We want to build a hand trainer for people who have lost the use of their left hand after a stroke: a soft air-driven glove that closes and opens the limp hand, and a thin glove for the healthy right hand whose movement the left one copies. Clinics buy the first ones, then families take them home, so it's a middle-priced product, about 20,000 sets a year. It should fit hands 160 to 190 mm long and about 85 mm broad, and a helper has to get it onto a hand that can't open itself. Each finger should curl through at least 140 degrees in all and the thumb through 80, six full cycles a minute, and hold a ball or a glass, 0.25 kg for each finger. Therapists also want to leave out any finger by hand, at the glove. Anything people twist must survive 0.5 N m against its end stop.

The pump unit exists and stays as it is. It gives +100 kPa and -30 kPa at 8 L/min from one 8 mm port with a twist lock for two lugs, and listens on 433 MHz. Give it at least 1.4 m of hose. No cable from the healthy hand to the unit, please. That glove gets sweaty and must be washable, and if there's a coin cell anywhere, UL 4200A applies. Keep the two gloves under 300 g together, hose not counted, and nothing more than 35 mm above the skin of the fingers, so a therapist can still close a hand over them.

For making it, we have a cut-and-sew house with dies, lasers and heat forming, plastics and rubber moulders with welding and bonding, a machine shop, sheet metal and wire people, 3D printing, a board assembler and the usual catalogue suppliers.

# The design

**What a finger asks for**

The largest moment comes with a straight finger held level and 0.25 kg at its tip. From the first gap that bends, just beyond the back of the hand, to the last fixing over the nail is about 93 mm, so that gap must give 0.25 × 9.81 × 0.093 = 0.23 N m. The hand is 85 mm broad, so four fingers leave about 21 mm of width each. I have 100 kPa to do it with.

Tendons are the first rival. They need motors that the pump unit doesn't have, guides in the palm where the ball should lie, and a second set to open the hand. A half-round rubber chamber lying on the finger is the second. With 2 mm walls in 20 mm of width its inner radius is 8 mm, and about the middle of the cloth, 3 mm below, pressure gives (2/3 × 8³ + 100 × 3) × 0.1 = 64 N mm, under a third of the need. A taller chamber would do better, but its walls must stretch as rubber.

A bellows unfolds instead. With 20 mm crests, 12 mm roots and a 0.6 mm wall, its mean diameter is 15.4 mm and its thrust 186 mm² × 0.1 = 18.6 N. Laid straight on the cloth it has a lever of 11 mm and gives 0.205 N m: too little. So I lift it on clips. Their feet put its axis 14 mm above the cloth's face, 15 mm above its middle, and the moment becomes 0.279 N m. The crests then stand about 29 mm above the skin at the ends of a row, where the cloth, button and lining are thickest.

**Folds, curl and seams**

Each finger has six bending gaps, the little finger five and the thumb three. At 32 degrees each, that makes 192, 160 and 96 degrees. Each gap has a group of four folds. At full bend the outermost line of a straight group must span 13 mm of gap, 3.7 mm of cloth stretch and 25 mm × 0.56 rad, 30.7 mm in all. Eight flanks 4 mm deep unroll to at least 32 mm.

Stretching the folds costs thrust, by my estimate 0.6 N per millimetre. In a fist the first two gaps of a finger, and the little finger's third, keep 0.184 N m each. Further out I mould the groups already curled, by 12 or 22 degrees as the hand rests, so they have less stroke left to stretch.

A whole digit could be blow moulded in one piece, but a tube blown from 12 mm roots to 20 mm crests thins to about 60% there. I want an even wall, so I injection mould short lengths in 80 Shore A TPU round a core. Air then lifts them off it: the 10.8 mm roots pass over 18.8 mm crests, a stretch of 74%. I expect that to work over four or eight folds, which a trial mould must show first, but don't trust it over a whole finger. Six kinds of moulding and an end cap make all five digits. They are strung on a mandrel and high-frequency welded at one stroke, on 6 mm spigots; all but the round cap's have a key that allows one position only. Every seam lies under a clip. The price is 31 seams per glove, each able to leak.

**Holding it to cloth**

The clips are open hooks in PA6, so a finished, leak-tested bellows presses in from the side. At 640,000 clips a year, injection moulding is the only sensible process. Stitching a clip down would leave thread to carry the tilting moment. Instead, a button sits inside the cloth, its post comes up through a slot and the clip snaps on it. Between two groups the thrusts cancel, so the ordinary button is small PA6. At both ends of a row nothing cancels: 18.6 N acts 15.6 mm above the button's plate, 290 N mm. The end button is acetal with a 2.2 mm plate and a long toe. If the middle of its post, 3.6 × 4.8 mm, carried everything, it would see 290 / 10.4 = 28 N/mm², where acetal yields at about 65. The load returns at every stroke, though, so the post's fatigue strength has still to be worked out and tested.

The finger strips are 2 mm stretch neoprene on 1.5 mm plush elastic, which keeps the buttons off the skin. A finger's back grows about 22 mm to the full bend, and six gaps of 3.7 mm give just that. Then the zigzag seams draw straight and stop the cloth, so the pocket stays on the fingertip.

A closed glove can't be pulled over a limp fist. The hand panel is therefore a loop-faced wrap with a slit in the palm. Fingers go into open pockets one at a time, then a 32 mm wrist band and a 26 mm strap through the thumb's web hook down. Neoprene and elastic strips are cut on steel-rule dies; the elastic tapes and the mirror glove's knit cuff are laser cut, which seals their edges.

**One port, five fingers**

The unit has one port, so the air divides at the glove. A PP core with barbed tails sits between two ABS shells. Ribs in the shells pinch each tube behind its barb, which saves clamps. Four 6 × 4 mm branches leave the front; the thumb's branch and the 8 × 5 mm hose leave the rear. I allow no tube bend under 15 mm radius. The hose is 1.6 m long and ends in an acetal plug with an O-ring and two lugs.

To leave a finger out, each branch has a quarter-turn valve. Pinch clamps would be cheaper, but the tube takes a set where it is always flattened. The valve is a greased acetal taper plug, 0.4 mm tight in a barrel of hard TPU. That fit seals it without an O-ring and holds the handle. At an estimated 2.4 N/mm² and a friction of 0.1 it turns with 2.4 × π × 8 × 5.4 × 0.1 × 4 = 130 N mm, or 4 N at each end of the 33 mm handle. A handle in line with its tube is open.

A plain plug, once shut, would trap the finger's air, and a limp finger could stay clenched under pressure that the pump unit can no longer let off. So a groove 2 mm wide and 0.6 mm deep runs from the middle of the plug down to its foot. With the handle across, it meets the finger's tail and vents it to the room. With the handle in line it stays about 4 mm from both tails, while the band itself seals them over 2.7 - 1.4 = 1.3 mm, so no sealing width is lost. It takes 2 × 2.7 = 5.4 of the band's 136 mm², 4% of the grip. A dimple on the hub marks the groove's side. With the handle across, it must face the finger's tube: turned half round, the plug would let off the other fingers' air and keep this one's.

For speed, bellows, tubes and hose hold about 0.14 L. Filling them from -30 to +100 kPa takes 0.14 × 1.3 = 0.18 L of free air, and the growing folds perhaps 0.09 L more: 2 s at 8 L/min, and perhaps twice that against pressure.

**The healthy hand**

A camera or a hand switch could command the unit, but one bend strip along the middle finger is enough to copy opening and closing. It is 6.4 mm wide, glued at its tail only, and slides in a stitched channel as the 0.4 mm knit stretches. Its lead runs in waves to a sender of 30 × 56 × 9.5 mm under the wrist. An elastic sleeve grips the case; unplugged, it slips out before washing. Two captive M2 screws shut the coin cell in, so reaching it takes a tool. Back and palm are heat-set on a last, and a doubled knit cuff covers their raw edges.

**Building and mending**

On the driven glove all sewing comes first, while the cloth is still soft: backings and stalls, buttons, linings, pockets, binding, band and strap. Then clips snap on, and each bellows is pressed in, with its two end clips glued against the pull of the vacuum. Tubes, valves, core, hose and shells follow. Two screws open the manifold and the tubes pull off their barbs, but a leaking bellows means breaking two glued joints.

**Check against the brief**

- Curl: met in geometry, 160 degrees at the little finger, 192 at the others and 96 at the thumb, against 140 and 80.
- 0.25 kg per finger: missed in a fist. With the finger straight, 0.279 N m stands against 0.23; in a fist 0.184 N m carries the load at 75 mm, about where the curled tip is. The finger's own weight comes on top of both, and in the fist nothing is left to carry it. So before release the group at each finger's first gap must be moulded 12 degrees curled as well: 0.21 rad × 15 mm × 0.6 N/mm × 15 mm gives back 28 N mm, and takes as much from the vacuum's opening there. Whether that covers the finger's weight is to be tested. The model doesn't have this change yet: its groups there are straight, and the hand panel's seam, the finger's backing and its lining lie flat across that gap. They must first be laid out anew to follow the bend.
- Six cycles a minute: to be tested; perhaps 4 s to fill and as long to empty take 8 of the 10 s.
- Leaving out a finger: met, five valves. A shut valve vents its finger to the room, so the finger goes slack wherever it was. Between about 35 and 56 degrees of the turn the finger's air is still held, so the handle must go right to its stop.
- 0.5 N m at a stop: to be tested. On a valve it puts 50 N on each of two lugs, about 10 N/mm² on the TPU barrel; on the hose plug 54 N on each lug, about 18 N/mm² in acetal.
- Height over the fingers: met, 29 mm against 35.
- Mass: 265 g is my budget; I estimate 245 g without the hose. To be weighed.
- Hose: met, 1.6 m against 1.4.
- Port: the 7.8 mm spigot suits the 8 mm bore, but the fit of the lugs, 10.8 mm across and 2 mm thick, isn't shown. The buyer must be asked for a drawing of the twist lock.
- No cable from the healthy hand to the unit: met, it sends on 433 MHz; the link itself is to be tested.
- Hand sizes: not shown. One size is drawn, and the full bend uses up all its stretch, so the finger strips must be laid out for hands of 160 and 190 mm before release.
- Putting on and washing: to be tested.
- UL 4200A: built for it, to be tested.
- Cost: not costed; I expect the sewing to lead it.

Weak spots remain. Vacuum opens with only 0.3 × 0.279 = 0.08 N m, less at the curled groups: about 0.03 N m where they are moulded to 22 degrees. I expect that to open a limp hand, but not a strongly spastic one; to be tested, and the buyer must be asked whether such hands are to be treated. The valves will lose about half their grip as the barrels relax. At the loosest fit that leaves 0.9 N/mm² against air at 0.1; leakage is to be tested on aged valves.

design.py (build123d, millimetres) builds the pieces and their assembly, and ends with product, the parts list, where each made piece names the folder of its shop programs. Its other words: bodies: what moves as one, the first standing still; joins: how the copies of a body hold; joints: a tree, each at 0 in the pose drawn; holds_by: the pair that keeps a setting, or hand, or load; stops: copies that meet at the end of a range; cables: drawn only; order: each copy with the way it comes from, and how far; show: about six seconds of the product at work; stands: false if it is held, hung or bolted down; mounted: what a wall, door or bench holds; slings: cloth or cord fast to two bodies; bends: pressed aside as the other moves; in_place: wound, tied or threaded where it sits; yearly: how many are made in a year; spec: the ratings, loads, sizes and flows of such a product; drives: what moves each axis; tools: tool points with their payload. Part 1 of 2:

FILE: design.py
"""Pneumatic hand rehabilitation glove (left hand) with its mirror glove (right hand), both as worn."""

import math
from bisect import bisect
from functools import cache
from itertools import accumulate, pairwise, repeat

from build123d import *


DRAFT = 1

# Bellows: groups of four folds of even wall in TPU of 80 Shore A, moulded on a core
# A digit's mouldings are strung on one mandrel and fused into one tube by one stroke of a high-frequency welder
CREST_D, ROOT_D, BELLOWS_WALL = 20, 12, 0.6
CUFF_D = ROOT_D + 2 * BELLOWS_WALL
FOLDS, FOLD_RADIUS = 4, 0.4  # on the hollow side of each root and crest
SPIGOT, SPIGOT_BORE, KEY = 6, 10.2, 2  # one key in a notch of the cuff: a moulding fits one way only
NECK_LENGTH, NECK_BORE, BOND_PLAY = 5, 6.1, 0.1
INLET_SPAN, SPAN, KNUCKLE_SPAN, BOW, CURL = 25.5, 20, 21.5, 12, 22
BELLOWS = {  # the side that a moulding bends to (0 is the palm); its groups: length from clip to clip, bend
    "inlet": (0, [(INLET_SPAN, 0)]),
    "angled inlet": (90, [(INLET_SPAN, CURL)]),
    "thumb inlet": (90, [(INLET_SPAN, CURL), (SPAN, -BOW)]),
    "straight": (0, [(SPAN, 0)]),
    "bowed": (0, [(SPAN, BOW)]),
    "knuckle": (0, [(KNUCKLE_SPAN, CURL)]),
}
FULL_BEND, GRASP = 32, 0.8  # of one group, and the share of it in a fist; the wearer's joints or the pump unit's timer end the stroke
BEND_SPEED = 15  # degrees a second, of one group, from a pump of 8 l/min
PRESSURE, GROUP_RATE = 0.1, 0.6  # N/mm2 at most; N of thrust that a group loses at that pressure for each mm of its stroke

# Clip
CLIP_LENGTH, HOOK_D, HOOK_END, JAW_END = 7, 17, 55, 160  # the mouth lies between so many degrees from the top
FOOT_WIDTH, FOOT_HEIGHT, LEVER = 13, 7, 14  # lever: from the bellows' axis to the cloth
SHIELD = 2

# Button: sewn in between cloth and lining; the clip snaps on its post
POST, POST_DEPTH, POST_PLAY, POST_HOLLOW, SLOT = (3.6, 9), 5, 0.1, (1.6, 2.8, 5), (11, 3.6)
PRONG, PRONG_SLIT, PRONG_BARB, CATCH_AT = 1.1, 1, 0.45, 3
BUTTON, END_BUTTON, BUTTON_WIDTH = (-5, 5), (-6, 10), 14  # the plate runs from, to
BUTTON_THICK, END_THICK, POST_FILLET, BUTTON_SQUEEZE = 1, 2.2, 0.8, 0.4

# Digits: place of the inlet clip; its heading, pitch and roll; then its mouldings
# Only groups on the hand panel turn sideways; beyond it each digit lies and bends in one plane, and the thumb's crosses the index's
DIGITS = {
    "Index": ((-91, -42, 115), (54, -7, -28), ["angled inlet", "straight", "straight", "bowed", "knuckle", "knuckle", "knuckle"]),
    "Middle": ((-109, -30, 101), (81, 8, -36), ["inlet", "straight", "straight", "bowed", "knuckle", "knuckle", "knuckle"]),
    "Ring": ((-136, -39, 78), (85, 9, -47), ["inlet", "straight", "straight", "bowed", "bowed", "knuckle", "knuckle"]),
    "Little": ((-153, -53, 61), (89, 13, -52), ["inlet", "straight", "straight", "straight", "knuckle", "knuckle"]),
    "Thumb": ((-63, -77, 117), (25, 23, 17), ["thumb inlet", "straight", "straight", "bowed"]),
}
FINGERS = ("Index", "Middle", "Ring", "Little")
PANEL_CLIPS = {**dict.fromkeys(FINGERS, 2), "Thumb": 3}  # so many clips stand on the hand panel
STALL_CLIPS, STALL_SEAM = 3, 8  # so many stand on a stall, which starts so far before the first

# Cloth: backings, stalls and pockets are jersey-faced stretch neoprene, the linings plush knitted elastic, all cut with the stretch along the digit
# A strip fits the half-curled finger. The finger's back grows 15 mm to the fist and 22 mm to the full bend, and the strip with it, under 12 N of the bellows' thrust;
# there its zigzag seams draw straight and stop it, so that the pocket stays on. As the hand opens, the vacuum gathers the cloth between the feet
NEOPRENE, TAPE, HOOK_TAPE = 2, 1, 1.5
CLOTH_GIVE, STRETCH_STITCH = 3.7, 1.4  # from one foot to the next; width of the zigzag that gives so much
ELASTIC, ELASTIC_WIDTH, THUMB_ELASTIC, ELASTIC_PAST = 1.5, 18, 23, 2  # the linings, and how far they reach past a button
ELASTIC_RAMP, RAMP_BUTTONS = 1.1, 4  # from the thick end button a lining rises by this angle, over so many buttons; its seams draw its edges up to the cloth
FINGER_ROLL, NOSE_ROLL, THUMB_WEB = 10, 7, (2, 17)
BACKING_SIDES = {  # clip: half widths toward the little finger and toward the thumb
    "Index": {2: (16, 17), 3: (14, 15)},
    "Middle": {2: (15, 14), 3: (13, 13)},
    "Ring": {2: (12, 16), 3: (12, 13)},
    "Little": {3: (12, 12)},
}
FINGER_POCKET, THUMB_POCKET = (10, 24), (12, 30)  # radius of the keel, depth at the mouth; rolled to one radius
POCKET_FLARE, POCKET_TIP, POCKET_SLIT, STALL_WIDTH = 6, 15, 15, 25  # the slit lies so far from the mouth, under the finger's last joint
THUMB_NOSE = (13, 65, 11)  # the thumb's stall rolls down over its tip: from where, by what angle, how far
RIM_STEPS = (0.8, 0.62, 0.47, 0.35, 0.25, 0.17, 0.11, 0.05)
CUFF_AT, CUFF_HEADING = (-117, -103, 73), 51
WRAP = {  # the faces of the hand panel that carry no clips: a point, the heading and the rise of its normal
    "palm, little side": ((-118, -84, 38), -17, -75),
    "heel": ((-138, -60, 36), 202, -54),
    "thumb side": ((-93, -122, 87), -49, -8),
    "ball of the thumb": ((-99, -117, 60), -48, -38),
    "palm, thumb side": ((-104, -88, 43), -17, -75),
}
WRAP_ROLLS = (10, 4, 12, 14, 18, 6, 7, 8, 20)
WRAP_CUFF = (0, 0, -10, -5, 5, 8, 10, 6, 0, 0, 0)  # its edges along the arm: at the panel's start, at each roll, at its end
WRAP_REACH = (54, 50, 42, 65, 87, 100, 103, 96, 82, 62, 54)
SEAM_KNEES = {"Thumb": (10, 9), "Index": (10, 7), "Ring": (10, -7), "Little": (10, -7)}  # from a row's last clip on the panel: the seam passes midway between two buttons
WRAP_SLIT, BINDING = 3, 8
BAND_FROM, BAND_WIDTH, BAND_FLAP = 13, 32, 36
STRAP_WIDTH, STRAP_TIP, STRAP_HEADING, STRAP_RUN, STRAP_ROLL = 26, (-74, -68), 57, 59, 7
STRAP_PATCH, STRAP_PATCH_AT, BAND_PATCH, PATCH_CORNER = (26, 16), 19, (22, 14), 3
THREAD_D, ZIGZAG_WIDTH, ZIGZAG_STEP, OVERLOCK_WIDTH = 0.4, 3, 2, 2.5

# Tubes and hose: polyurethane
TUBE, HOSE = (6, 4), (8, 5)  # outside and bore
BARB_WALL, BARB_LENGTH, BARB_PITCH = 0.9, 8, 6
SWOLLEN = (6.8, 4.6)  # a tube on a valve's tail
BARBS = {TUBE: (1, 0.3), SWOLLEN: (1, 0.25), HOSE: (2, 0.4)}  # how many on a tail, and their rise

# Valve
BARREL_D, BARREL_HALF = 12, 7
HANDLE_SPAN, HANDLE_WIDTH, HANDLE_THICK, HUB_D, HUB_HOLLOW = 33, 4.2, 3.5, 12.5, 6
VALVE_NECK, STOP_LUG, STOP_DEPTH = 2.5, 3, 3.5
VALVE_BORE, VALVE_PLAY, PLUG_WEB = 8, 0.2, 4.2
# The barrel is hard TPU, 55 Shore D, which the greased plug stretches by 5%. Over the scatter of moulding it is 0.3 to 0.5 tight:
# 1.8 to 3 N/mm2 on the band and 0.10 to 0.17 N m at the handle, and half of each once the barrel has relaxed
SEAL_BAND, PLUG_TIGHT = 5.4, 0.4
BARREL_RIM = (0.3, 1.5)  # at its foot and under its stops: how proud, how high
FOOT_RECESS, SEAT_LEDGE, PLUG_LEG, PLUG_BARB = (9.6, 1.3), 0.4, (3, 0.9), 0.45
VENT, VENT_MARK_D = (2, 0.6), 1.2  # a groove in the plug, its width and depth; a dimple on the hub shows its side
VALVES = {  # place; heading, pitch and roll: each hangs so that its tubes bend to no less than 15 mm radius
    "Index": ((-126, -69, 117), (27, -1, -88)),
    "Middle": ((-142, -70, 94), (36, -8, -68)),
    "Ring": ((-152, -79, 81), (57, -9, -80)),
    "Little": ((-159, -81, 67), (70, 11, -100)),
}
THUMB_VALVE = (-25, -26)  # in line with its bellows: how far behind the inlet clip, and its roll

# Manifold
MANIFOLD, MANIFOLD_CORNER, MANIFOLD_EDGE, MANIFOLD_WALL = (52, 44, 15), 15, 6.5, 1.8
MANIFOLD_AT, MANIFOLD_TURN = (-186, -117, 90), (45, 14, 81)
PORTS = {  # end of the manifold, place across it, tube
    "Index": (1, 12, TUBE), "Middle": (1, 4, TUBE), "Ring": (1, -4, TUBE), "Little": (1, -12, TUBE), "Thumb": (-1, 4, TUBE), "Hose": (-1, -4.5, HOSE),
}
GALLERY_AT, GALLERY_D, GALLERY_BORE, GALLERY_HALF, GALLERY_PLUG = 7, 7.4, 4.4, 16.5, 3
BUNG_HEAD, BUNG_TIGHT = 1.2, 0.5
CLAMP_AT, CLAMP_BITE = 7.3, 0.25  # ribs of the shells, from the gallery: they squeeze this share of a tube's wall behind its barb
CRADLES, CRADLE_HORN, RIB, LIP, LIP_GAP = (-8, 8), 2, 1, (0.7, 1), 31
MANIFOLD_SCREWS, BOSS_D, PILOT_D, SCREW_D, SCREW_HEAD_D, SCREW_SEAT = ((-7, -12), (-7, 12)), 5, 1.7, 2.2, 4.2, 2
THUMB_LOOP = [(-226, -154, 112), (-250, -165, 122), (-264, -184, 125), (-250, -204, 125), (-227, -196, 123), (-213, -169, 120), (-196, -143, 118), (-168, -126, 117), (-132, -109, 118)]
HOSE_DROP = [(-226, -161, 97), (-242, -189, 72)]
COIL_AT, COIL_RADIUS, COIL_TURNS, COIL_PITCH = (-197, -250), 50, 4.25, 9

# Hose plug: twist lock into the pump unit's 8 mm port
PLUG_D, GROOVE_D, PLUG_LENGTH, PLUG_GRIP, PLUG_WINGS, PLUG_FLANGE = 7.8, 5.7, 12, 12, 16, (12, 1.6)
O_RING, GROOVE_WIDTH = (5.5, 1.5), 2  # squeezed by 23%, ISO 3601-2

# Mirror glove: rows of (x, y from, y to, height of the back, depth of the palm)
KNIT, DOME, SEAM = 0.4, 7, 4  # the seam's allowance lies turned toward the back, and stands as a lap
HAND_FULLNESS, DIGIT_FULLNESS = 2.6, 2.3  # of the sections: 2 is an ellipse
MIRROR_AT, MIRROR_TURN = (166, -110, 51), (111, 8, -2)
MIRROR_HAND = [(-3, -36, 38, 25, 21), (12, -30, 40, 23, 21), (27, -24, 42, 21, 21), (42, -32, 47, 21, 21), (60, -41, 45, 21, 20),
               (80, -49, 40, 20, 18), (98, -55, 33, 18, 15), (114, -54, 25, 15, 13), (127, -44, 18, 12, 10)]
MIRROR_DIGITS = {  # root, tip, then at even steps: y from, y to, half height
    "thumb": ((44, 30), (151, 84), [(-16, 17, 12), (-22, 24, 16), (-13, 18, 14), (-9, 13, 11), (-9, 9, 9)]),
    "index": ((100, 14), (202, 4), [(-15, 15, 13), (-15, 12, 13), (-12, 10, 11), (-9, 10, 9), (-7, 7, 7)]),
    "middle": ((105, -17), (200, -33), [(-12, 12, 13), (-13, 13, 13), (-13, 13, 12), (-12, 11, 10), (-8, 9, 8)]),
    "ring": ((100, -36), (183, -60), [(-11, 11, 12), (-11, 11, 12), (-11, 11, 11), (-10, 11, 10), (-6, 7, 7)]),
    "little": ((75, -34), (146, -79), [(-9, 9, 11), (-9, 10, 11), (-9, 10, 10), (-8, 9, 9), (-6, 7, 7)]),
    "ring's fourchette": ((120, -31.5), (154, -39), [(-5, 5, 10), (-5, 5, 8), (-4, 4, 6)]),
    "little's fourchette": ((105, -45), (131, -58), [(-5, 5, 10), (-5, 5, 8), (-4, 4, 6)]),
}
MIRROR_SEAMS = {  # spots on the back
    "side of the back": [(110, 25), (84, 31), (61, 35), (41, 33), (30, 26)],
    "thumb": [(96, 40), (84, 44), (69, 47), (49, 53)],
    "middle": [(191, -26), (166, -20), (150, -17), (137, -14)],
    "ring": [(175, -57), (162, -53), (147, -49), (127, -38)],
    "little": [(137, -73), (125, -66), (113, -59), (103, -52)],
}
CHANNEL_AT, CHANNEL_HEADING, CHANNEL_WIDTH, CHANNEL_CORNER, CHANNEL_ROLL = (34, -4), -11, 14, 4, 120
CHANNEL_LINE, CHANNEL_RAMP = [(0, 23.5), (58, 21.5), (134, 11)], 22  # along it, height of its top
RAW_EDGES = {1: 12, -1: 1}  # where the back and the palm end, between the cuff's two plies
WRIST_AT, WRIST_SLANT, MIRROR_CUFF, PLY, CUFF_EASE = -2, 28, 16, 0.5, 0.1  # the cuff: where its edge crosses the side seams, how it leans, its width, one ply
CUFF_FACES, CUFF_ROLLS = (0, 45, 90, 135, 180, 225, 270, 315, 360), (15.5, 29, 29, 15.5) * 2  # round the wrist, from a side seam
BUTTONHOLE_AT = -4  # the lead leaves the cuff there
SENSOR_WIDTH, SENSOR_THICK, SENSOR_SPAN, LINING_WIDTH = 6.4, 0.5, (8, 120), 10

# Sender, in an elastic sleeve under the wrist: unplugged, it slips out for washing; its screwed floor is toward the wrist
SENDER, SENDER_WALL, SENDER_CORNER = (30, 56, 9.5), 1.2, 5
SENDER_AT, SLEEVE_WIDTH, SLEEVE_GRIP, SLEEVE_ROLL = (20, 9, -21.4), 25, 0.2, 1
TRAY_LEDGE, TRAY_LIP, TRAY_PLAY, TRAY_BARB, BOARD_SEAT = 1, 1.1, 0.1, (8, 0.45), 2
BOARD_RIBS, BOARD_RIB = (-17, -6, 6, 17), (23, 0.8)
SOCKET_AT, SOCKET_LEVEL, SOCKET_WINDOW = (-9.85, -16.8), 4.4, (8, 2.8)
USB_BODY, USB_SHELL, USB_MOUTH, USB_BOOT = (6, 12, 6), (5.4, 6.85, 1.8), (3, 5.3, 0.8), (3.4, 6)
SWITCH_AT, SWITCH_WINDOW, LAMP_AT, LAMP_WINDOW = 19.8, (7, 5.8), (-10.6, 13), (3, 2.8)
LEAD_THICK = 1.5
LEAD_WAY = [(34, -4, 18.6), (26, -7, 16.6), (31, -12, 14.6), (22, -16, 13.6), (27, -19.5, 8.5), (17, -24.5, 5), (20, -24.5, -2), (10, -25, -8.5), (12, -19, -13), (3, -14, -17), (1, -5, -19.2)]  # in waves round the wrist, so that it gives with the knit
BOARD, BOARD_CORNER, BOARD_PEGS, BOARD_HOLE = (25, 51, 1), 2.5, ((8.5, 21.5), (8.5, -21.5)), 4.3
# Two captive screws through the pegs shut the coin cell in, to UL 4200A
LID_SCREW, LID_SCREW_HEAD, LID_SCREW_NECK, LID_SCREW_THREAD, LID_SCREW_PITCH = (2, 7), 4.5, 1.4, 2.2, 0.4
INSERT, INSERT_AT, LID_POST_D = (3, 3), 4.3, 6.4


def posed(at, turn):
    return Pos(*at) * Rot(0, 0, turn[0]) * Rot(0, turn[1], 0) * Rot(turn[2], 0, 0)


def way(heading, rise=0):
    return Vector(1, 0, 0).rotate(Axis.Y, -rise).rotate(Axis.Z, heading)


def point(place, *local):
    return Plane(place).from_local_coords(Vector(*local))


def axis_of(place, *local):
    return point(place, *local) - place.position


def turned(profile, axis=Axis.Z):
    """A body of revolution about Z or X, from corners (radius, place along the axis)."""
    corners = [(r, 0, s) if axis == Axis.Z else (s, r, 0) for r, s in profile]
    return Solid.revolve(Face(Wire.make_polygon(corners)), 360, axis)


def lean(depth):
    return depth * math.tan(math.radians(DRAFT))


# ---------------------------------------------------------------- bellows


def along_group(group, s):
    """The frame s along a group from its first clip; the origin is its second clip."""
    length, bend = group
    half, arc = CLIP_LENGTH / 2, length - CLIP_LENGTH
    if not bend or s >= length - half:
        return Pos(s - length, 0, 0)
    radius, back = arc / math.radians(bend), min(length - half - s, arc)
    return Pos(-half, 0, -radius) * Rot(0, -bend * back / arc, 0) * Pos(min(s - half, 0), 0, radius)


def along_moulding(kind, s):
    """The frame s along a moulding from its first clip; the origin is its last clip."""
    frame = Location()
    for group in BELLOWS[kind][1]:
        frame = along_group(group, s) if s > 0 or group == BELLOWS[kind][1][0] else along_group(group, 0) * frame
        s -= group[0]
    return frame


def clips_along(kind):
    return [0, *accumulate(length for length, _ in BELLOWS[kind][1])]


def fold_runs(kind, wall):
    """The folds' section as lines and arcs through (s of the wall's middle, radius, way on from there): of the skin, or with wall of the room inside."""
    root, crest, middle, runs = ROOT_D / 2 + FOLD_RADIUS, CREST_D / 2 - FOLD_RADIUS - BELLOWS_WALL, FOLD_RADIUS + BELLOWS_WALL / 2, []
    for start, end in pairwise(clips_along(kind)):
        first, pitch, arcs = start + CLIP_LENGTH / 2, (end - start - CLIP_LENGTH) / FOLDS, []
        flank = math.atan2(crest - root, pitch / 2) + math.asin((2 * FOLD_RADIUS + BELLOWS_WALL) / math.hypot(crest - root, pitch / 2))
        arc = lambda s, r, radius, a, b: [(s + middle * math.sin(t), r + radius * math.cos(t), (abs(radius) - middle) * math.sin(t)) for t in (flank * (a + (b - a) * k / 4) for k in range(5))]
        for k in range(FOLDS + 1):
            arcs.append(arc(first + k * pitch, root, -FOLD_RADIUS - wall, -(k > 0), k < FOLDS))
            arcs.append(arc(first + (k + 0.5) * pitch, crest, FOLD_RADIUS + BELLOWS_WALL - wall, -1, 1))
        if runs:  # the land under a clip between two groups
            runs += pairwise([runs[-1][-1], *((start + side * (CLIP_LENGTH / 2 - BELLOWS_WALL - wall), CUFF_D / 2 - wall) for side in (-1, 1)), arcs[0][0]])
        runs += [run for here, beyond in pairwise(arcs) for run in (here, [here[-1], beyond[0]])][:-1]
    return runs


def ringed(kind, runs):
    """The round body along a moulding whose section is these runs."""
    ring = lambda s, r, on=0: Wire.make_circle(r, Plane(along_moulding(kind, s) * Plane.YZ.offset(on).location))
    skins = [Solid.make_loft([ring(*spot) for spot in run], ruled=len(run) == 2).faces()[0] for run in runs]
    return Solid(Shell([Face(ring(*runs[0][0])), *skins, Face(ring(*runs[-1][-1]))]))


def bellows_skin(kind):
    half, cuff, neck = CLIP_LENGTH / 2, CUFF_D / 2, NECK_BORE / 2 + BELLOWS_WALL
    folds, last = fold_runs(kind, 0), clips_along(kind)[-1]
    inlet = [(-half - NECK_LENGTH, neck), (-half, neck), (1 - half, cuff), (half - BELLOWS_WALL, cuff)]
    spigot = [(half - SPIGOT, ROOT_D / 2 - 0.4), (half - SPIGOT + 0.6, ROOT_D / 2)]
    start = [*(inlet if "inlet" in kind else spigot), folds[0][0]]
    return ringed(kind, [*pairwise(start), *folds, *pairwise([folds[-1][-1], (last - half + BELLOWS_WALL, cuff), (last + half, cuff)])])


def bellows_key(place, play=0):
    """The key at the root of a spigot, or with play its notch in the rim of a cuff; it lies in the clip's saddle."""
    with BuildPart() as key:
        with BuildSketch(Plane(place * Plane.YZ.location)):
            Circle(CUFF_D / 2 + play)
            with Locations((0, -(ROOT_D - BELLOWS_WALL) / 2)):
                Rectangle(KEY + play, KEY, align=(Align.CENTER, Align.MAX), mode=Mode.INTERSECT)
        extrude(amount=-KEY - play)
    return key.part


def bellows_room(kind, past=1):
    """The air in a moulding, and the shape of its core, which runs on past the cuff."""
    half, folds = CLIP_LENGTH / 2, fold_runs(kind, BELLOWS_WALL)
    seat = clips_along(kind)[-1] + half - SPIGOT
    mouth = [(-half - NECK_LENGTH - 1, NECK_BORE / 2), (1 - half, NECK_BORE / 2), (2 - half, SPIGOT_BORE / 2)] if "inlet" in kind else [(half - SPIGOT - 1, SPIGOT_BORE / 2)]
    mouth += [(half - 1, SPIGOT_BORE / 2), folds[0][0]]
    cuff = [folds[-1][-1], (seat, ROOT_D / 2 - BELLOWS_WALL), (seat, ROOT_D / 2), (seat + SPIGOT + past, ROOT_D / 2)]
    notch = bellows_key(Pos(half, 0, 0) * Rot(-BELLOWS[kind][0], 0, 0), BOND_PLAY)
    with BuildPart() as room:
        add(ringed(kind, [*pairwise(mouth), *folds, *pairwise(cuff)]))
        extrude(notch.faces().sort_by(Axis.X)[0], amount=KEY + past, dir=(1, 0, 0))
    return room.part


def make_bellows(kind):
    skin, room = bellows_skin(kind), bellows_room(kind)
    with BuildPart() as moulding:
        add(skin)
        if "inlet" not in kind:
            add(bellows_key(along_moulding(kind, (CLIP_LENGTH - BOND_PLAY) / 2)))
        add(room, mode=Mode.SUBTRACT)
    return moulding.part


def make_bellows_cap():
    """A cup that closes the last cuff. It opens outward, for the welder's pin; the anchor's shield backs its rim."""
    with BuildPart() as cap:
        with BuildSketch(Plane.YZ):
            Circle(ROOT_D / 2)
        extrude(amount=-SPIGOT)
        chamfer(cap.faces().sort_by(Axis.X)[0].edges(), 0.4)
        with BuildSketch(Plane.YZ):
            Circle(SPIGOT_BORE / 2)
        extrude(amount=2 * BELLOWS_WALL - SPIGOT, taper=DRAFT, mode=Mode.SUBTRACT)
    return cap.part


def groups_of(digit):
    """A digit's groups of folds: the number of the moulding that each belongs to, its side, and its length and bend."""
    return [(n, BELLOWS[kind][0], group) for n, kind in enumerate(DIGITS[digit][2]) for group in BELLOWS[kind][1]]


@cache
def chain(digit):
    """The places of a digit's clips, and of its mouldings."""
    clips, places = [posed(*DIGITS[digit][:2])], {}
    for n, side, group in groups_of(digit):
        places[n] = clips[-1] * Rot(side, 0, 0) * along_group(group, 0).inverse()
        clips.append(places[n] * Rot(-side, 0, 0))
    return clips, places


# ---------------------------------------------------------------- clips


def hook_section(x, closed=False):
    """A clip's section across the bellows; its mouth flares, to lead the soft cuff in. Closed, it is the anchor's end shield."""
    outer, bore, foot = HOOK_D / 2, (CUFF_D + BOND_PLAY) / 2, FOOT_WIDTH / 2
    with BuildSketch(Plane.YZ.offset(x)) as section:
        Circle(outer)
        Polygon((-foot, -LEVER), (foot, -LEVER), (outer, 0), (-outer if closed else -foot, 0), align=None)
        if not closed:
            Circle(bore, mode=Mode.SUBTRACT)
            lip, jaw = (Vector(0, bore).rotate(Axis.Z, end) for end in (HOOK_END, JAW_END))
            Polygon((0, 0), (2 * lip.X, 2 * lip.Y), (-HOOK_D, FOOT_HEIGHT - LEVER), (-foot, FOOT_HEIGHT - LEVER), (jaw.X, jaw.Y), align=None, mode=Mode.SUBTRACT)
            fillet(section.vertices().sort_by_distance(lip)[0], 0.8)
    return section.sketch


def socket():
    """The room in a foot for the button's post."""
    with BuildPart() as room:
        with BuildSketch(Plane.XY.offset(-LEVER)):
            Rectangle(POST[0] + POST_PLAY, POST[1] + POST_PLAY)
        extrude(amount=POST_DEPTH + 0.3, taper=DRAFT / 2)
        with BuildSketch(Plane.XY.offset(-LEVER)):  # lead-in
            Rectangle(POST[0] + 0.9, POST[1] + 0.9)
        extrude(amount=0.6, taper=45)
    return room.part


def catch_windows():
    """Through the foot, on each side of the socket: the prongs catch on their sills."""
    with BuildPart() as windows:
        with Locations(*((0, side * (POST[1] / 2 + 0.1), CATCH_AT - POST_PLAY / 2 - LEVER) for side in (1, -1))):
            Box(HOOK_D, 1.4, POST_DEPTH - CATCH_AT, align=(Align.CENTER, Align.CENTER, Align.MIN))
    return windows.part


def make_clip():
    with BuildPart() as clip:
        extrude(hook_section(0), amount=CLIP_LENGTH / 2, both=True, taper=DRAFT)
        add(socket(), mode=Mode.SUBTRACT)
        add(catch_windows(), mode=Mode.SUBTRACT)
    return clip.part


def make_tip_anchor():
    half = CLIP_LENGTH / 2
    with BuildPart() as anchor:
        extrude(hook_section(half), amount=-CLIP_LENGTH, taper=DRAFT / 2)
        extrude(hook_section(half, closed=True), amount=SHIELD, taper=DRAFT)
        fillet(anchor.faces().sort_by(Axis.X)[-1].edges(), SHIELD - 0.5)
        add(socket(), mode=Mode.SUBTRACT)
        add(catch_windows(), mode=Mode.SUBTRACT)
    return anchor.part


def barb_windows(thick):
    """Through a button's plate, under each barb."""
    floor = BUTTON_SQUEEZE - NEOPRENE - thick
    with BuildPart() as windows:
        with Locations(*((0, side * (POST[1] + PRONG_SLIT) / 2, floor) for side in (1, -1))):
            Box(POST[0], PRONG_SLIT, CATCH_AT - floor, align=(Align.CENTER, Align.CENTER, Align.MIN))
    return windows.part


def cloth_button(plate, corner, thick):
    """Its plate squeezes the cloth against the foot, whose sole is z = 0. The post's middle bears the moment, its two prongs the pull."""
    face, half = BUTTON_SQUEEZE - NEOPRENE, POST[1] / 2
    with BuildPart() as button:
        with BuildSketch(Plane.YZ):
            Polygon((0, face), (half, face), (half, CATCH_AT), (half + PRONG_BARB, CATCH_AT), (half + PRONG_BARB, CATCH_AT + 0.4), (half - 0.4, POST_DEPTH), (0, POST_DEPTH), align=None)
            with Locations((half - PRONG - PRONG_SLIT / 2, 0)):
                Rectangle(PRONG_SLIT, 3 * POST_DEPTH, mode=Mode.SUBTRACT)
            mirror(about=Plane.YZ)
        extrude(amount=POST[0], both=True)
        with BuildSketch(Plane.XY.offset(face)):
            Rectangle(POST[0], BUTTON_WIDTH)
        extrude(amount=POST_DEPTH - face, taper=DRAFT / 2, mode=Mode.INTERSECT)
        with BuildSketch(Plane.XY.offset(face)):
            with Locations((sum(plate) / 2, 0)):
                RectangleRounded(plate[1] - plate[0], BUTTON_WIDTH, corner)
        extrude(amount=-thick, taper=DRAFT)
        fillet(button.faces().sort_by(Axis.Z)[0].edges(), 0.6 * thick)
        roots = button.edges().filter_by(Axis.Y).filter_by_position(Axis.Z, face - 0.01, face + 0.01)
        fillet(roots.filter_by_position(Axis.X, -POST[0], POST[0]), POST_FILLET)
        add(barb_windows(thick), mode=Mode.SUBTRACT)
    return button.part


def post_hollow():
    with BuildPart() as hollow:
        with BuildSketch(Plane.XY.offset(BUTTON_SQUEEZE - NEOPRENE - BUTTON_THICK)):
            RectangleRounded(*POST_HOLLOW[:2], 0.5)
        extrude(amount=POST_HOLLOW[2], taper=DRAFT)
    return hollow.part


def make_button():
    """Between two groups of folds, whose thrusts cancel: its post is cored to the plate's wall."""
    with BuildPart() as button:
        add(cloth_button(BUTTON, 3, BUTTON_THICK))
        add(post_hollow(), mode=Mode.SUBTRACT)
    return button.part


def make_end_button():
    """Under the inlet clip and the tip anchor: its long toe spreads the moment of the bellows' thrust."""
    return cloth_button(END_BUTTON, 5.5, END_THICK)


def button_place(digit, k):
    return chain(digit)[0][k] * Pos(0, 0, -LEVER) * Rot(0, 0, 0 if k else 180)


# ---------------------------------------------------------------- cloth


def eased(corners):
    """Corners (x, y, radius) with each radius cut down to what its two edges allow."""
    out = []
    for a, b, c in zip(corners[-1:] + corners[:-1], corners, corners[1:] + corners[:1]):
        back, on = Vector(b[0] - a[0], b[1] - a[1]), Vector(c[0] - b[0], c[1] - b[1])
        turn = math.radians(back.get_angle(on))
        if turn > 0.004:
            out.append((b[0], b[1], min(b[2], 0.47 * min(back.length, on.length) / math.tan(turn / 2))))
    return out


def corner_arcs(corners):
    """Each rounded corner as its start, the heading there, and its end."""
    corners, arcs = eased(corners), []
    for a, b, c in zip(corners[-1:] + corners[:-1], corners, corners[1:] + corners[:1]):
        back, on, at = Vector(b[0] - a[0], b[1] - a[1]).normalized(), Vector(c[0] - b[0], c[1] - b[1]).normalized(), Vector(*b[:2])
        tangent = b[2] * math.tan(math.radians(back.get_angle(on)) / 2)
        arcs.append((at - back * tangent, back, at + on * tangent))
    return arcs


class Cloth:
    """A flat pattern laid over planes through its middle, and rolled round each edge between two of them."""

    def __init__(self, planes, radii, thick):
        self.planes, self.thick, self.place = planes, thick, planes[0].location
        self.seats, self.rolls, self.corners, self.slots, self.slits = [Location()], [], [], [], []
        for (here, beyond), radius in zip(pairwise(planes), radii):
            seat = Plane(self.place * self.seats[-1])
            inside, there = seat.to_local_coords(here.origin), seat.to_local_coords(beyond.origin)
            normal = seat.to_local_coords(seat.origin + beyond.z_dir)
            across = Vector(normal.X, normal.Y).normalized()
            gap = normal.dot(there - inside) / normal.dot(across)
            across *= math.copysign(1, gap)
            angle = math.atan2(normal.dot(across), normal.Z)
            tangent, allowance = radius * math.tan(abs(angle) / 2), radius * abs(angle)
            start = Plane(inside + across * (abs(gap) - tangent), across, (0, 0, 1)).location
            self.rolls.append((start, allowance, math.copysign(radius, angle)))
            self.seats.append(self.seats[-1] * start * Pos(tangent, 0, 0) * Rot(0, math.degrees(angle), 0) * Pos(tangent - allowance, 0, 0) * start.inverse())

    def ruling(self, k, s):
        """The frame on roll k, s into it."""
        start, _, radius = self.rolls[k]
        return self.seats[k] * start * Pos(0, 0, -radius) * Rot(0, math.degrees(s / radius), 0) * Pos(0, 0, radius)

    def flat(self, k, spot, radius=0):
        """The pattern's corner for a spot on face k."""
        p = Plane(self.place * self.seats[k]).to_local_coords(spot)
        return p.X, p.Y, radius

    def worn(self, x, y, z=0):
        """Where a spot of the pattern comes to lie."""
        for k, (start, allowance, _) in enumerate(self.rolls):
            p = Plane(start).to_local_coords(Vector(x, y))
            if p.X < 0:
                return point(self.place * self.seats[k], x, y, z)
            if p.X < allowance:
                return point(self.place * self.ruling(k, p.X), 0, p.Y, z)
        return point(self.place * self.seats[-1], x, y, z)

    def crossing(self, k, cut, share=0.5, radius=100):
        """The pattern's corner where a plane crosses roll k."""
        start, allowance, _ = self.rolls[k]
        line = self.place * self.ruling(k, share * allowance)
        p = point(start, share * allowance, cut.z_dir.dot(cut.origin - line.position) / cut.z_dir.dot(axis_of(line, 0, 1, 0)), 0)
        return p.X, p.Y, radius

    def edge(self, cut, shares=(0.15, 0.85)):
        return [self.crossing(k, cut, share) for k in range(len(self.rolls)) for share in shares]

    def beside(self, clip, x, y, radius=100):
        """The pattern's corner at x, y from the foot of a clip."""
        k = max(range(len(self.planes)), key=lambda j: self.planes[j].z_dir.dot(axis_of(clip, 0, 0, 1)))
        return self.flat(k, point(clip, x, y, 0), radius)

    def slot(self, clip):
        at, side = self.beside(clip, 0, 0), self.beside(clip, 0, 1)
        self.slots.append((at[0], at[1], math.degrees(math.atan2(side[1] - at[1], side[0] - at[0]))))

    def pattern(self):
        ends = corner_arcs(self.corners)
        with BuildSketch() as pattern:
            with BuildLine():
                for (start, heading, end), following in zip(ends, ends[1:] + ends[:1]):
                    if (end - start).length > 1e-4:
                        TangentArc(start, end, tangent=heading)
                    Line(end, following[0])
            make_face()
            for x, y, angle in self.slots:
                with Locations((x, y)):
                    SlotOverall(*SLOT, rotation=angle, mode=Mode.SUBTRACT)
        return pattern.sketch.face()

    @staticmethod
    def span(pattern, start, s):
        """Where a ruling, s past the start of a roll, enters and leaves the pattern."""
        across = [Plane(start).to_local_coords(Vector(v)).Y for v in pattern.intersect(start * Edge.make_line((s, -400), (s, 400))).vertices()]
        return min(across), max(across)

    def stretches(self):
        """The flat and the rolled stretches of the cloth, as solids."""
        whole, half, out = self.pattern(), self.thick / 2, []
        rest = whole
        for k, (start, allowance, _) in enumerate(self.rolls):
            before = rest.split(Plane(start * Plane.YZ.location), Keep.BOTTOM)
            out.append(self.seats[k] * Solid.extrude(Pos(0, 0, -half) * before, (0, 0, self.thick)))
            count, ribs = max(4, round(allowance / 1.5)), []
            for s in (allowance * i / count for i in range(count + 1)):
                low, high = self.span(whole, start, s)
                ribs.append(self.ruling(k, s) * Wire.make_polygon([(0, low, -half), (0, high, -half), (0, high, half), (0, low, half)]))
            out.append(Solid.make_loft(ribs))
            rest = rest.split(Plane(start * Plane.YZ.offset(allowance).location), Keep.TOP)
        return out + [self.seats[-1] * Solid.extrude(Pos(0, 0, -half) * rest, (0, 0, self.thick))]

    def slit_room(self, x, y, angle):
        """What a slot takes out of a rolled stretch."""
        rim = Pos(x, y) * SlotOverall(*SLOT, rotation=angle).wire()
        lying = lambda z: [Plane(self.place).to_local_coords(self.worn(spot.X, spot.Y, z)) for spot in (rim @ (k / 32) for k in range(32))]
        return Solid.make_loft([Wire([Edge.make_spline(lying(z), periodic=True, parameters=list(range(33)))]) for z in (-self.thick, self.thick)], ruled=True)


def draped(cloth):
    stretches, slits = cloth.stretches(), [cloth.slit_room(*slit) for slit in cloth.slits]
    with BuildPart() as piece:
        add(stretches)
        for room in slits:
            add(room, mode=Mode.SUBTRACT)
    return piece.part


def under(clip):
    """The middle plane of the cloth on which a clip stands."""
    return Plane(clip * Pos(0, 0, -LEVER - NEOPRENE / 2))


def meet(a, b, c):
    """The point that three planes share."""
    (u, v, w), (p, q, r) = (f.z_dir for f in (a, b, c)), (f.z_dir.dot(f.origin) for f in (a, b, c))
    return (v.cross(w) * p + w.cross(u) * q + u.cross(v) * r) / u.dot(v.cross(w))


def faces_under(clips):
    """The planes under a row of clips, each once."""
    planes = [under(clip) for clip in clips]
    return planes[:1] + [b for a, b in pairwise(planes) if a.z_dir.get_angle(b.z_dir) > 1]


CUFF = Plane(CUFF_AT, z_dir=way(CUFF_HEADING))


def wrap_planes(out=0):
    """The faces round the hand, from the slit in the palm over the little finger and the thumb back to it."""
    bare = [Plane(at, z_dir=way(heading, rise)) for at, heading, rise in WRAP.values()]
    bare[-1] = Plane(bare[-1].origin.project_to_plane(bare[0]), z_dir=bare[0].z_dir)
    clad = [under(chain(digit)[0][0]) for digit in (*FINGERS[::-1], "Thumb")]
    return [plane.offset(out) for plane in bare[:2] + clad + bare[2:]]


def slit(side):
    """The plane of the wrap's start (side -1) or end (side 1)."""
    planes = wrap_planes()
    left, right = (meet(a, b, CUFF) for a, b in (planes[:2], planes[-2:]))
    across = (right - left).normalized()
    return Plane((left + right) / 2 + across * side * WRAP_SLIT / 2, z_dir=across)


def wrap_end(cloth, k, side, reach):
    return cloth.flat(k, meet(cloth.planes[k], slit(side), CUFF.offset(reach)), 2)


def cuff_edge(cloth, more=0):
    rolls = [cloth.crossing(k, CUFF.offset(reach + more)) for k, reach in enumerate(WRAP_CUFF[1:-1])]
    return [wrap_end(cloth, 0, -1, WRAP_CUFF[0] + more), *rolls, wrap_end(cloth, -1, 1, WRAP_CUFF[-1] + more)]


def wrap_face(digit):
    return (*FINGERS[::-1], "Thumb").index(digit) + 2


def seam_knees(digit):
    return [under(chain(digit)[0][PANEL_CLIPS[digit] - 1]).from_local_coords(SEAM_KNEES[digit])] if digit in SEAM_KNEES else []


@cache
def hand_panel():
    cloth = Cloth(wrap_planes(), WRAP_ROLLS, NEOPRENE)
    seam = [cloth.crossing(k, CUFF.offset(reach), radius=6) for k, reach in enumerate(WRAP_REACH[1:-1])]
    for digit in SEAM_KNEES:
        seam.insert(wrap_face(digit), cloth.flat(wrap_face(digit), *seam_knees(digit), 2))
    cloth.corners = [*cuff_edge(cloth), wrap_end(cloth, -1, 1, WRAP_REACH[-1]), *seam[::-1], wrap_end(cloth, 0, -1, WRAP_REACH[0])]
    for digit, count in PANEL_CLIPS.items():
        for clip in chain(digit)[0][:count]:
            cloth.slot(clip)
    return cloth


def seam_ends(digit):
    """The two ends of a digit's seam with the hand panel, the little finger's side first."""
    cloth, k = hand_panel(), wrap_face(digit) - 1
    return [cloth.worn(*cloth.crossing(j, CUFF.offset(WRAP_REACH[j + 1]))[:2]) for j in (k, k + 1)]


@cache
def cuff_binding():
    out = (NEOPRENE + TAPE) / 2
    cloth = Cloth(wrap_planes(out), [r + out for r in WRAP_ROLLS], TAPE)
    cloth.corners = cuff_edge(cloth) + cuff_edge(cloth, BINDING)[::-1]
    return cloth


@cache
def wrist_band():
    """Sewn on the heel of the hand, it crosses the slit and hooks on the ball of the thumb."""
    sewn, hooked = wrap_planes(NEOPRENE), wrap_planes(NEOPRENE + HOOK_TAPE)
    cloth = Cloth([sewn[1], sewn[0], hooked[-2]], (WRAP_ROLLS[0], WRAP_ROLLS[-1]), NEOPRENE)
    near, far = ([cloth.crossing(k, CUFF.offset(reach)) for k in (0, 1)] for reach in (BAND_FROM, BAND_FROM + BAND_WIDTH))
    beyond = lambda corner, k, by, radius: (*tuple(Vector(*corner[:2]) + axis_of(cloth.rolls[k][0], by, 0, 0))[:2], radius)
    cloth.corners = [beyond(near[0], 0, -10, 2), *near, beyond(near[1], 1, BAND_FLAP, 16), beyond(far[1], 1, BAND_FLAP, 16), *far[::-1], beyond(far[0], 0, -10, 2)]
    return cloth


def band_patch_place():
    cloth = wrist_band()
    middle = Vector(*cloth.crossing(1, CUFF.offset(BAND_FROM + BAND_WIDTH / 2), 1)[:2])
    across = axis_of(cloth.rolls[1][0], 1, 0, 0)
    return cloth.place * cloth.seats[-1] * Plane(middle + across * (BAND_PATCH[1] / 2 + 1), across, (0, 0, 1)).location * Rot(0, 0, 90) * Pos(0, 0, -NEOPRENE / 2 - HOOK_TAPE)


@cache
def strap():
    """Sewn inside the palm, it comes up through the thumb's web and hooks on the back of the hand."""
    back, palm = wrap_planes(NEOPRENE + HOOK_TAPE)[-4], wrap_planes(-NEOPRENE)[0]
    tip = meet(back, Plane.YZ.offset(STRAP_TIP[0]), Plane.ZX.offset(STRAP_TIP[1]))
    top = Plane(tip, way(STRAP_HEADING + 90).cross(back.z_dir), back.z_dir)
    front = Plane(top.from_local_coords((STRAP_RUN, 0, -2 * STRAP_ROLL)), z_dir=top.x_dir.rotate(Axis((0, 0, 0), top.y_dir), 15))
    cloth = Cloth([top, front, palm], (STRAP_ROLL, STRAP_ROLL), NEOPRENE)
    half = STRAP_WIDTH / 2
    leave = cloth.crossing(1, Plane(top.origin, z_dir=top.y_dir), 1)[0] + 4
    end = Vector(*cloth.flat(2, meet(palm, slit(-1).offset(-8), CUFF.offset(WRAP_REACH[0] - 12)))[:2])
    side = (end - Vector(leave, 0)).normalized().rotate(Axis.Z, 90) * half
    kink = half * math.tan(math.atan2(end.Y, end.X - leave) / 2)
    cloth.corners = [(0, -half, half), (leave + kink, -half, 60), (*tuple(end - side)[:2], 2), (*tuple(end + side)[:2], 2), (leave - kink, half, 60), (0, half, half)]
    return cloth


def stall_clips(digit):
    return chain(digit)[0][-STALL_CLIPS:]


def stall_seam(digit):
    """The plane of the seam between a digit's backing and its stall, between two feet."""
    foot = under(stall_clips(digit)[0])
    return Plane(foot.origin - foot.x_dir * STALL_SEAM, z_dir=foot.x_dir)


def stall_faces(digit):
    nose = under(stall_clips(digit)[-1]).location * Pos(THUMB_NOSE[0], 0, 0) * Rot(0, THUMB_NOSE[1], 0) * Pos(THUMB_NOSE[2], 0, 0)
    return faces_under(stall_clips(digit)) + [Plane(nose)] * (digit == "Thumb")


@cache
def pocket(digit):
    """A trough under the last clips, trimmed where it meets the cloth above it. The four fingers' are alike."""
    thumb = digit == "Thumb"
    radius, depth = THUMB_POCKET if thumb else FINGER_POCKET
    roof = [face.offset(-NEOPRENE / 2) for face in stall_faces(digit)]
    mouth = stall_seam(digit).offset(11 if thumb else 1)
    keel, tip = point(roof[0].location, -6, 0, -depth), point(roof[-1].location, 0 if thumb else POCKET_TIP, 0, -NEOPRENE / 2)
    forward = (tip - keel).normalized()
    trough = Plane(keel, forward, forward.cross(roof[1].y_dir)).location * Pos(0, 0, radius)
    walls = [Plane(trough * Rot(side * (90 + POCKET_FLARE), 0, 0) * Pos(0, side * 5, radius)) for side in (1, -1)]
    cloth = Cloth(walls, (radius,), NEOPRENE)
    ends = [cloth.flat(k, meet(wall, roof[0], mouth), 1) for k, wall in enumerate(walls)]
    centre, ahead = Vector(*cloth.crossing(0, mouth.offset(4))[:2]), Vector(1, 0)
    first, last = (math.atan2(end[1] - centre.Y, end[0] - centre.X) for end in ends)
    rim = []
    for angle in [*(first * share for share in RIM_STEPS), 0, *(last * share for share in RIM_STEPS[::-1])]:
        heading, low, high = ahead.rotate(Axis.Z, math.degrees(angle)), 0, 70
        while high - low > 0.01:
            p = centre + heading * (low + high) / 2
            inside = all(face.to_local_coords(cloth.worn(p.X, p.Y, z)).Z < 0 for z in (-NEOPRENE / 2, NEOPRENE / 2) for face in roof)
            low, high = ((low + high) / 2, high) if inside else (low, (low + high) / 2)
        rim.append((p.X, p.Y, 100))
    cloth.corners = [ends[0], *rim, ends[1], *cloth.edge(mouth, (1, 0.75, 0.5, 0.25, 0))]
    cloth.rim = [ends[0], *rim, ends[1]]
    cloth.slits.append((cloth.crossing(0, mouth)[0] + POCKET_SLIT, centre.Y, 90))
    return cloth


@cache
def stall(digit):
    """The grey cloth under a digit's last clips; its outline follows the pocket's rim. The four fingers' are alike."""
    clips, trough, faces = stall_clips(digit), pocket(digit), stall_faces(digit)
    cloth = Cloth(faces, (FINGER_ROLL, NOSE_ROLL if digit == "Thumb" else FINGER_ROLL), NEOPRENE)
    rim = []
    for x, y, _ in trough.rim[1:-1:2]:
        spot = trough.worn(x, y, NEOPRENE / 2 + 0.5)
        k = max(range(len(faces)), key=lambda j: faces[j].to_local_coords(spot).Z)
        rim.append(cloth.flat(k, spot + faces[k].x_dir * k, 100))
    seam = stall_seam(digit).origin
    cloth.root = seam_ends(digit)[::-1] if digit == "Thumb" else [seam + faces[0].y_dir * side * STALL_WIDTH / 2 for side in (-1, 1)]
    web, knee = ([cloth.beside(clips[0], *THUMB_WEB)], [cloth.flat(0, *seam_knees(digit), 2)]) if digit == "Thumb" else ([], [])
    cloth.free = [[cloth.flat(0, cloth.root[0], 0.5), *rim, *web, cloth.flat(0, cloth.root[1], 0.5)]]
    cloth.corners = cloth.free[0] + knee
    for clip in clips:
        cloth.slot(clip)
    return cloth


@cache
def backing(digit):
    """The grey cloth over a finger's knuckle, from the hand panel to the stall."""
    clips = chain(digit)[0]
    own = clips[PANEL_CLIPS[digit]:-STALL_CLIPS]
    cloth = Cloth(faces_under(own), repeat(FINGER_ROLL), NEOPRENE)
    left, right = ([cloth.beside(clips[k], 0, side * widths[j]) for k, widths in BACKING_SIDES[digit].items()] for j, side in enumerate((1, -1)))
    start, end = [cloth.flat(0, spot, 0.5) for spot in seam_ends(digit)], [cloth.flat(-1, spot, 0.5) for spot in stall(digit).root]
    cloth.free = [[start[1], *right, end[0]], [end[1], *left[::-1], start[0]]]
    cloth.corners = [*cloth.free[0], *cloth.free[1], *(cloth.flat(0, spot, 2) for spot in seam_knees(digit))]
    for clip in own:
        cloth.slot(clip)
    return cloth


def lining_faces(clips):
    return [face.offset(-(NEOPRENE + ELASTIC) / 2) for face in faces_under(clips)]


def elastic(faces, clips, start, end, corners, width=ELASTIC_WIDTH):
    """A lining on these faces, from start before the first clip to end beyond the last."""
    cloth = Cloth(faces, repeat(FINGER_ROLL - (NEOPRENE + ELASTIC) / 2), ELASTIC)
    knee = lambda y: [cloth.flat(0, point(clips[1], -CLIP_LENGTH, y, 0), 100)] if len(clips) > 2 else []
    right, left = ([cloth.flat(0, point(clips[0], start, y, 0), corners[0]), *knee(y), cloth.flat(-1, point(clips[-1], end, y, 0), corners[1])] for y in (-width / 2, width / 2))
    cloth.corners = right + left[::-1]
    return cloth


@cache
def lining(digit):
    """Plush elastic, zigzagged on along both edges: it keeps the buttons off the skin, and carries the thrust across the seams."""
    clips = chain(digit)[0][:1 - STALL_CLIPS]
    ramp = Plane(lining_faces(clips)[0].location * Pos(0, 0, BUTTON_THICK - END_THICK) * Rot(0, -ELASTIC_RAMP, 0))
    return elastic([ramp, *lining_faces(clips[RAMP_BUTTONS:])], clips, -END_BUTTON[1] - ELASTIC_PAST, BUTTON[1] + ELASTIC_PAST, (8, 1))


@cache
def stall_lining(digit):
    """Over the nail, from one wall of the pocket to the other."""
    clips = chain(digit)[0][1 - STALL_CLIPS:]
    inner, tip = lining_faces(clips)
    return elastic([inner, tip.offset(BUTTON_THICK - END_THICK)], clips, BUTTON[0] - ELASTIC_PAST, END_BUTTON[1] + 1, (1, 8), THUMB_ELASTIC if digit == "Thumb" else ELASTIC_WIDTH)


def make_hand_panel():
    return draped(hand_panel())


def make_cuff_binding():
    return draped(cuff_binding())


def make_wrist_band():
    return draped(wrist_band())


def make_strap():
    return draped(strap())


def hook_patch(size):
    with BuildPart() as patch:
        with BuildSketch():
            RectangleRounded(*size, PATCH_CORNER)
        extrude(amount=HOOK_TAPE)
    return patch.part


def make_strap_patch():
    return hook_patch(STRAP_PATCH)


def make_band_patch():
    return hook_patch(BAND_PATCH)


def make_backing(digit):
    return draped(backing(digit))


def make_stall(digit):
    return draped(stall(digit))


def make_pocket(digit):
    return draped(pocket(digit))


def make_lining(digit):
    return draped(lining(digit))


def make_stall_lining(digit):
    return draped(stall_lining(digit))


# ---------------------------------------------------------------- valves


def tail_length(size):
    return BARB_LENGTH + (BARBS[size][0] - 1) * BARB_PITCH


def barb(root, size=TUBE):
    """A tail for the bore of a tube, along X from root."""
    stem, tip, (count, rise) = size[1] / 2, root + tail_length(size), BARBS[size]
    ends, nose = [root + BARB_LENGTH + k * BARB_PITCH for k in range(count)], (TUBE if size == SWOLLEN else size)[1] / 2 - 0.2
    barbs = [corner for end in ends for corner in ((stem, end - 3.5), (stem + rise, end - 3.3), (nose if end == tip else stem, end))]
    return turned([(0, root - 2), (stem, root - 2), *barbs, (0, tip)], Axis.X)

def barb_bore(root, size=TUBE):
    """From the origin to the tail's tip."""
    bore, tip = size[1] / 2 - BARB_WALL, root + tail_length(size)
    return turned([(0, 0), (bore, 0), (bore + lean(tip) / 2, tip), (0, tip)], Axis.X)


def on_taper(z, more=0):
    """The corner at z on the valve's seat, with more on its diameter."""
    return (VALVE_BORE + more) / 2 + lean(z) * 0.6, z


def valve_seat():
    floor, band, guide = FOOT_RECESS[1] - BARREL_HALF, SEAL_BAND / 2, PLUG_TIGHT + VALVE_PLAY / 2
    ledge = [on_taper(floor, -2 * SEAT_LEDGE), on_taper(floor + 1, -2 * SEAT_LEDGE), on_taper(floor + 2)]  # its slope leads the barbs in
    return turned([(0, floor), *ledge, on_taper(band), on_taper(band + 1, guide), on_taper(BARREL_HALF - 0.4, guide), on_taper(BARREL_HALF, guide + 0.6), (0, BARREL_HALF)])


def make_valve_body():
    outer = BARREL_D / 2
    with BuildPart() as body:
        add(turned([(0, -BARREL_HALF), (outer - lean(BARREL_HALF), -BARREL_HALF), (outer, 0), (outer - lean(BARREL_HALF), BARREL_HALF), (0, BARREL_HALF)]))
        with Locations((0, 0, -BARREL_HALF), (0, 0, BARREL_HALF - STOP_DEPTH - BARREL_RIM[1] / 2)):
            Cylinder(outer + BARREL_RIM[0], BARREL_RIM[1], align=(Align.CENTER, Align.CENTER, Align.MIN))
        for side in (0, 180):
            add(Rot(0, 0, side) * barb(outer, SWOLLEN))
        add(valve_seat(), mode=Mode.SUBTRACT)
        with BuildSketch(Plane.XY.offset(-BARREL_HALF)):  # room for the plug's barbs
            Circle(FOOT_RECESS[0] / 2)
        extrude(amount=FOOT_RECESS[1], taper=DRAFT, mode=Mode.SUBTRACT)
        for side in (0, 180):
            add(Rot(0, 0, side) * barb_bore(outer), mode=Mode.SUBTRACT)
        with BuildSketch(Plane.XY.offset(BARREL_HALF)):  # two quarters of the rim are cut down: their ends stop the plug's lugs
            with PolarLocations(0, 2):
                with Locations((STOP_LUG / 2, -STOP_LUG / 2)):
                    Rectangle(BARREL_D, BARREL_D, align=(Align.MAX, Align.MIN))
        extrude(amount=-STOP_DEPTH, mode=Mode.SUBTRACT)
    return body.part


def plug_hollow():
    """The core in the handle's hub."""
    top, floor = BARREL_HALF + VALVE_NECK + HANDLE_THICK, PLUG_WEB / 2
    return turned([(0, top), (HUB_HOLLOW / 2, top), (HUB_HOLLOW / 2 - lean(top - floor), floor), (0, floor)])


def plug_port():
    return Solid.make_cylinder(TUBE[1] / 2 - BARB_WALL, BARREL_D, Plane.YZ.offset(-BARREL_D / 2))


def make_valve_plug():
    """A taper plug, tight in its barrel; two legs of its skirt snap under the seat and keep it there."""
    shoulder, underside = BARREL_HALF - STOP_DEPTH + 0.2, BARREL_HALF + VALVE_NECK
    foot, catch, band = -BARREL_HALF, FOOT_RECESS[1] - BARREL_HALF - 0.05, -SEAL_BAND / 2
    less = -2 * SEAT_LEDGE - VALVE_PLAY
    skirt = on_taper(foot, less)[0] - PLUG_LEG[1]
    with BuildPart() as plug:
        add(turned([(0, foot), on_taper(foot, less), on_taper(catch - 0.3, less + 2 * PLUG_BARB), on_taper(catch, less + 2 * PLUG_BARB), (0, catch)]))
        Box(BARREL_D, PLUG_LEG[0], 3 * BARREL_HALF, mode=Mode.INTERSECT)
        add(turned([(0, foot), on_taper(foot, less), on_taper(band - 1, less), on_taper(band, PLUG_TIGHT), on_taper(underside, PLUG_TIGHT), (0, underside)]))
        with BuildSketch(Plane.XY.offset(underside)) as handle:
            Circle(HUB_D / 2)
            SlotOverall(HANDLE_SPAN, HANDLE_WIDTH)
            fillet(handle.vertices().filter_by(lambda v: abs(v.X) < HUB_D / 2 and abs(v.Y) > 1), 5)
        extrude(amount=HANDLE_THICK)
        fillet(plug.faces().sort_by(Axis.Z)[-1].edges(), 0.8)
        with BuildSketch(Plane.XY.offset(underside)):  # the stop lugs
            Rectangle(STOP_LUG + lean(VALVE_NECK), BARREL_D - 0.3)
        extrude(amount=shoulder - underside, taper=DRAFT / 2)
        add(plug_hollow(), mode=Mode.SUBTRACT)
        add(turned([(0, foot), (skirt, foot), (skirt - 0.05, -PLUG_WEB / 2), (0, -PLUG_WEB / 2)]), mode=Mode.SUBTRACT)
        with BuildSketch(Plane.XY.offset(foot)):  # slits beside the legs
            with GridLocations(0, PLUG_LEG[0] + 1, 1, 2):
                Rectangle(BARREL_D, 1.2)
        extrude(amount=band - foot - 0.1, taper=DRAFT, mode=Mode.SUBTRACT)
        with Locations((0, VENT[1] - (VALVE_BORE + PLUG_TIGHT) / 2, 0)):  # when shut, it lets the finger's air off at the foot
            Box(VENT[0], VALVE_BORE, BARREL_HALF, align=(Align.CENTER, Align.MAX, Align.MAX), mode=Mode.SUBTRACT)
        with Locations((0, -(HUB_D + HUB_HOLLOW) / 4, underside + HANDLE_THICK)):  # when shut, it faces the finger's tube
            Sphere(VENT_MARK_D / 2, mode=Mode.SUBTRACT)
        add(plug_port(), mode=Mode.SUBTRACT)
    return plug.part


# ---------------------------------------------------------------- manifold


def pebble(inset=0):
    """Half of the manifold's body above its parting, less inset all round."""
    with BuildPart() as half:
        with BuildSketch():
            RectangleRounded(MANIFOLD[0] - 2 * inset, MANIFOLD[1] - 2 * inset, MANIFOLD_CORNER - inset)
        extrude(amount=MANIFOLD[2] / 2 - inset, taper=2 * DRAFT)
        fillet(half.faces().sort_by(Axis.Z)[-1].edges(), MANIFOLD_EDGE - inset)
    return half.part


def rim_band(outer, inner, low, high):
    """The lip or its rebate, along both sides; the ends, where the tubes leave, have none."""
    with BuildPart() as band:
        with BuildSketch(Plane.XY.offset(low)):
            for inset, mode in ((outer, Mode.ADD), (inner, Mode.SUBTRACT)):
                RectangleRounded(MANIFOLD[0] - 2 * inset, MANIFOLD[1] - 2 * inset, MANIFOLD_CORNER - inset, mode=mode)
            Rectangle(2 * MANIFOLD[0], LIP_GAP + 2 * outer, mode=Mode.SUBTRACT)
        extrude(amount=high - low)
    return band.part


def tube_ways(flip):
    """The mouths of the six tubes in the manifold's rim."""
    return [Solid.make_cylinder(size[0] / 2 + 0.15, 12, Plane((end * (MANIFOLD[0] / 2 - 8), flip * y, 0), z_dir=(end, 0, 0))) for end, y, size in PORTS.values()]


def clamp_rib(end, reach, names, flip):
    """Stands across these tubes, so far from the gallery, and pinches them on their tails."""
    ports = [(flip * PORTS[name][1], PORTS[name][2]) for name in names]
    low, high = min(y - size[0] / 2 - 1.4 for y, size in ports), max(y + size[0] / 2 + 1.4 for y, size in ports)
    with BuildPart() as rib:
        with BuildSketch(Plane.XY.offset(0.2)):
            with Locations((GALLERY_AT + end * reach, (low + high) / 2)):
                Rectangle(RIB, high - low)
        extrude(amount=MANIFOLD[2] / 2 - MANIFOLD_WALL, taper=-DRAFT / 2)
        for y, (outside, bore) in ports:
            with Locations((GALLERY_AT + end * reach, y, 0)):
                Cylinder((outside - CLAMP_BITE * (outside - bore)) / 2, 2 * RIB, rotation=(0, 90, 0), mode=Mode.SUBTRACT)
    return rib.part


def manifold_shell(screwed_from_outside):
    roof, flip = MANIFOLD[2] / 2 - MANIFOLD_WALL, -1 if screwed_from_outside else 1
    with BuildPart() as shell:
        add(pebble())
        add(pebble(MANIFOLD_WALL), mode=Mode.SUBTRACT)
        with BuildSketch(Plane.XY.offset(0.2)):  # cradles of the core, between its tails
            with Locations(*((GALLERY_AT, y) for y in CRADLES)):
                Rectangle(GALLERY_D + 2 * CRADLE_HORN, RIB)
        extrude(amount=roof, taper=-DRAFT / 2)
        with Locations((GALLERY_AT, 0, 0)):
            Cylinder(GALLERY_D / 2 + 0.05, 2 * GALLERY_HALF, rotation=(90, 0, 0), mode=Mode.SUBTRACT)
        add([clamp_rib(1, CLAMP_AT, FINGERS, flip), clamp_rib(-1, CLAMP_AT, ("Thumb", "Hose"), flip), clamp_rib(-1, CLAMP_AT + BARB_PITCH, ("Hose",), flip)])
        with BuildSketch(Plane.YZ.offset(GALLERY_AT)):  # backs the gallery's plug
            face, wall = flip * (GALLERY_HALF + BUNG_HEAD + 0.05), flip * (MANIFOLD[1] / 2 - MANIFOLD_WALL + 0.3)
            Polygon((face, 0.2), (wall, 0.2), (wall, 3), (face, roof), align=None)
        extrude(amount=RIB / 2, both=True)
        with Locations(*MANIFOLD_SCREWS):
            if screwed_from_outside:
                well = SCREW_HEAD_D / 2 + 0.3
                add(turned([(0, 0), (well + 1.1, 0), (well + 1.1 + lean(roof), roof + 0.5), (0, roof + 0.5)]))
                add(turned([(0, 0), (SCREW_D / 2 + 0.15, 0), (SCREW_D / 2 + 0.15, SCREW_SEAT), (well, SCREW_SEAT), (well + lean(roof), MANIFOLD[2]), (0, MANIFOLD[2])]), mode=Mode.SUBTRACT)
            else:
                add(turned([(0, 0), (BOSS_D / 2 - 0.2, 0), (BOSS_D / 2, roof + 0.5), (0, roof + 0.5)]))
                add(turned([(0, 0), (PILOT_D / 2 + 0.3, 0), (PILOT_D / 2, 0.4), (PILOT_D / 2, roof - 0.2), (0, roof - 0.2)]), mode=Mode.SUBTRACT)
        if screwed_from_outside:
            add(rim_band(MANIFOLD_WALL - LIP[0], MANIFOLD_WALL, -LIP[1], 0))
        else:
            add(rim_band(MANIFOLD_WALL - LIP[0] - 0.1, MANIFOLD_WALL + 0.5, 0, LIP[1] + 0.1), mode=Mode.SUBTRACT)
        add(tube_ways(flip), mode=Mode.SUBTRACT)
    return shell.part


def make_manifold_top():
    return manifold_shell(False)


def make_manifold_bottom():
    return manifold_shell(True)


def gallery_bore():
    """Along Y, open at +Y."""
    mouth = GALLERY_HALF - GALLERY_PLUG
    return Rot(-90, 0, 0) * turned([(0, 1.8 - GALLERY_HALF), (GALLERY_BORE / 2 - lean(2 * mouth) * 0.6, 1.8 - GALLERY_HALF), (GALLERY_BORE / 2, mouth), (GALLERY_BORE / 2, GALLERY_HALF), (0, GALLERY_HALF)])


def port_place(name):
    end, y, _ = PORTS[name]
    return Pos(0, y, 0) * Rot(0, 0, 90 - 90 * end)
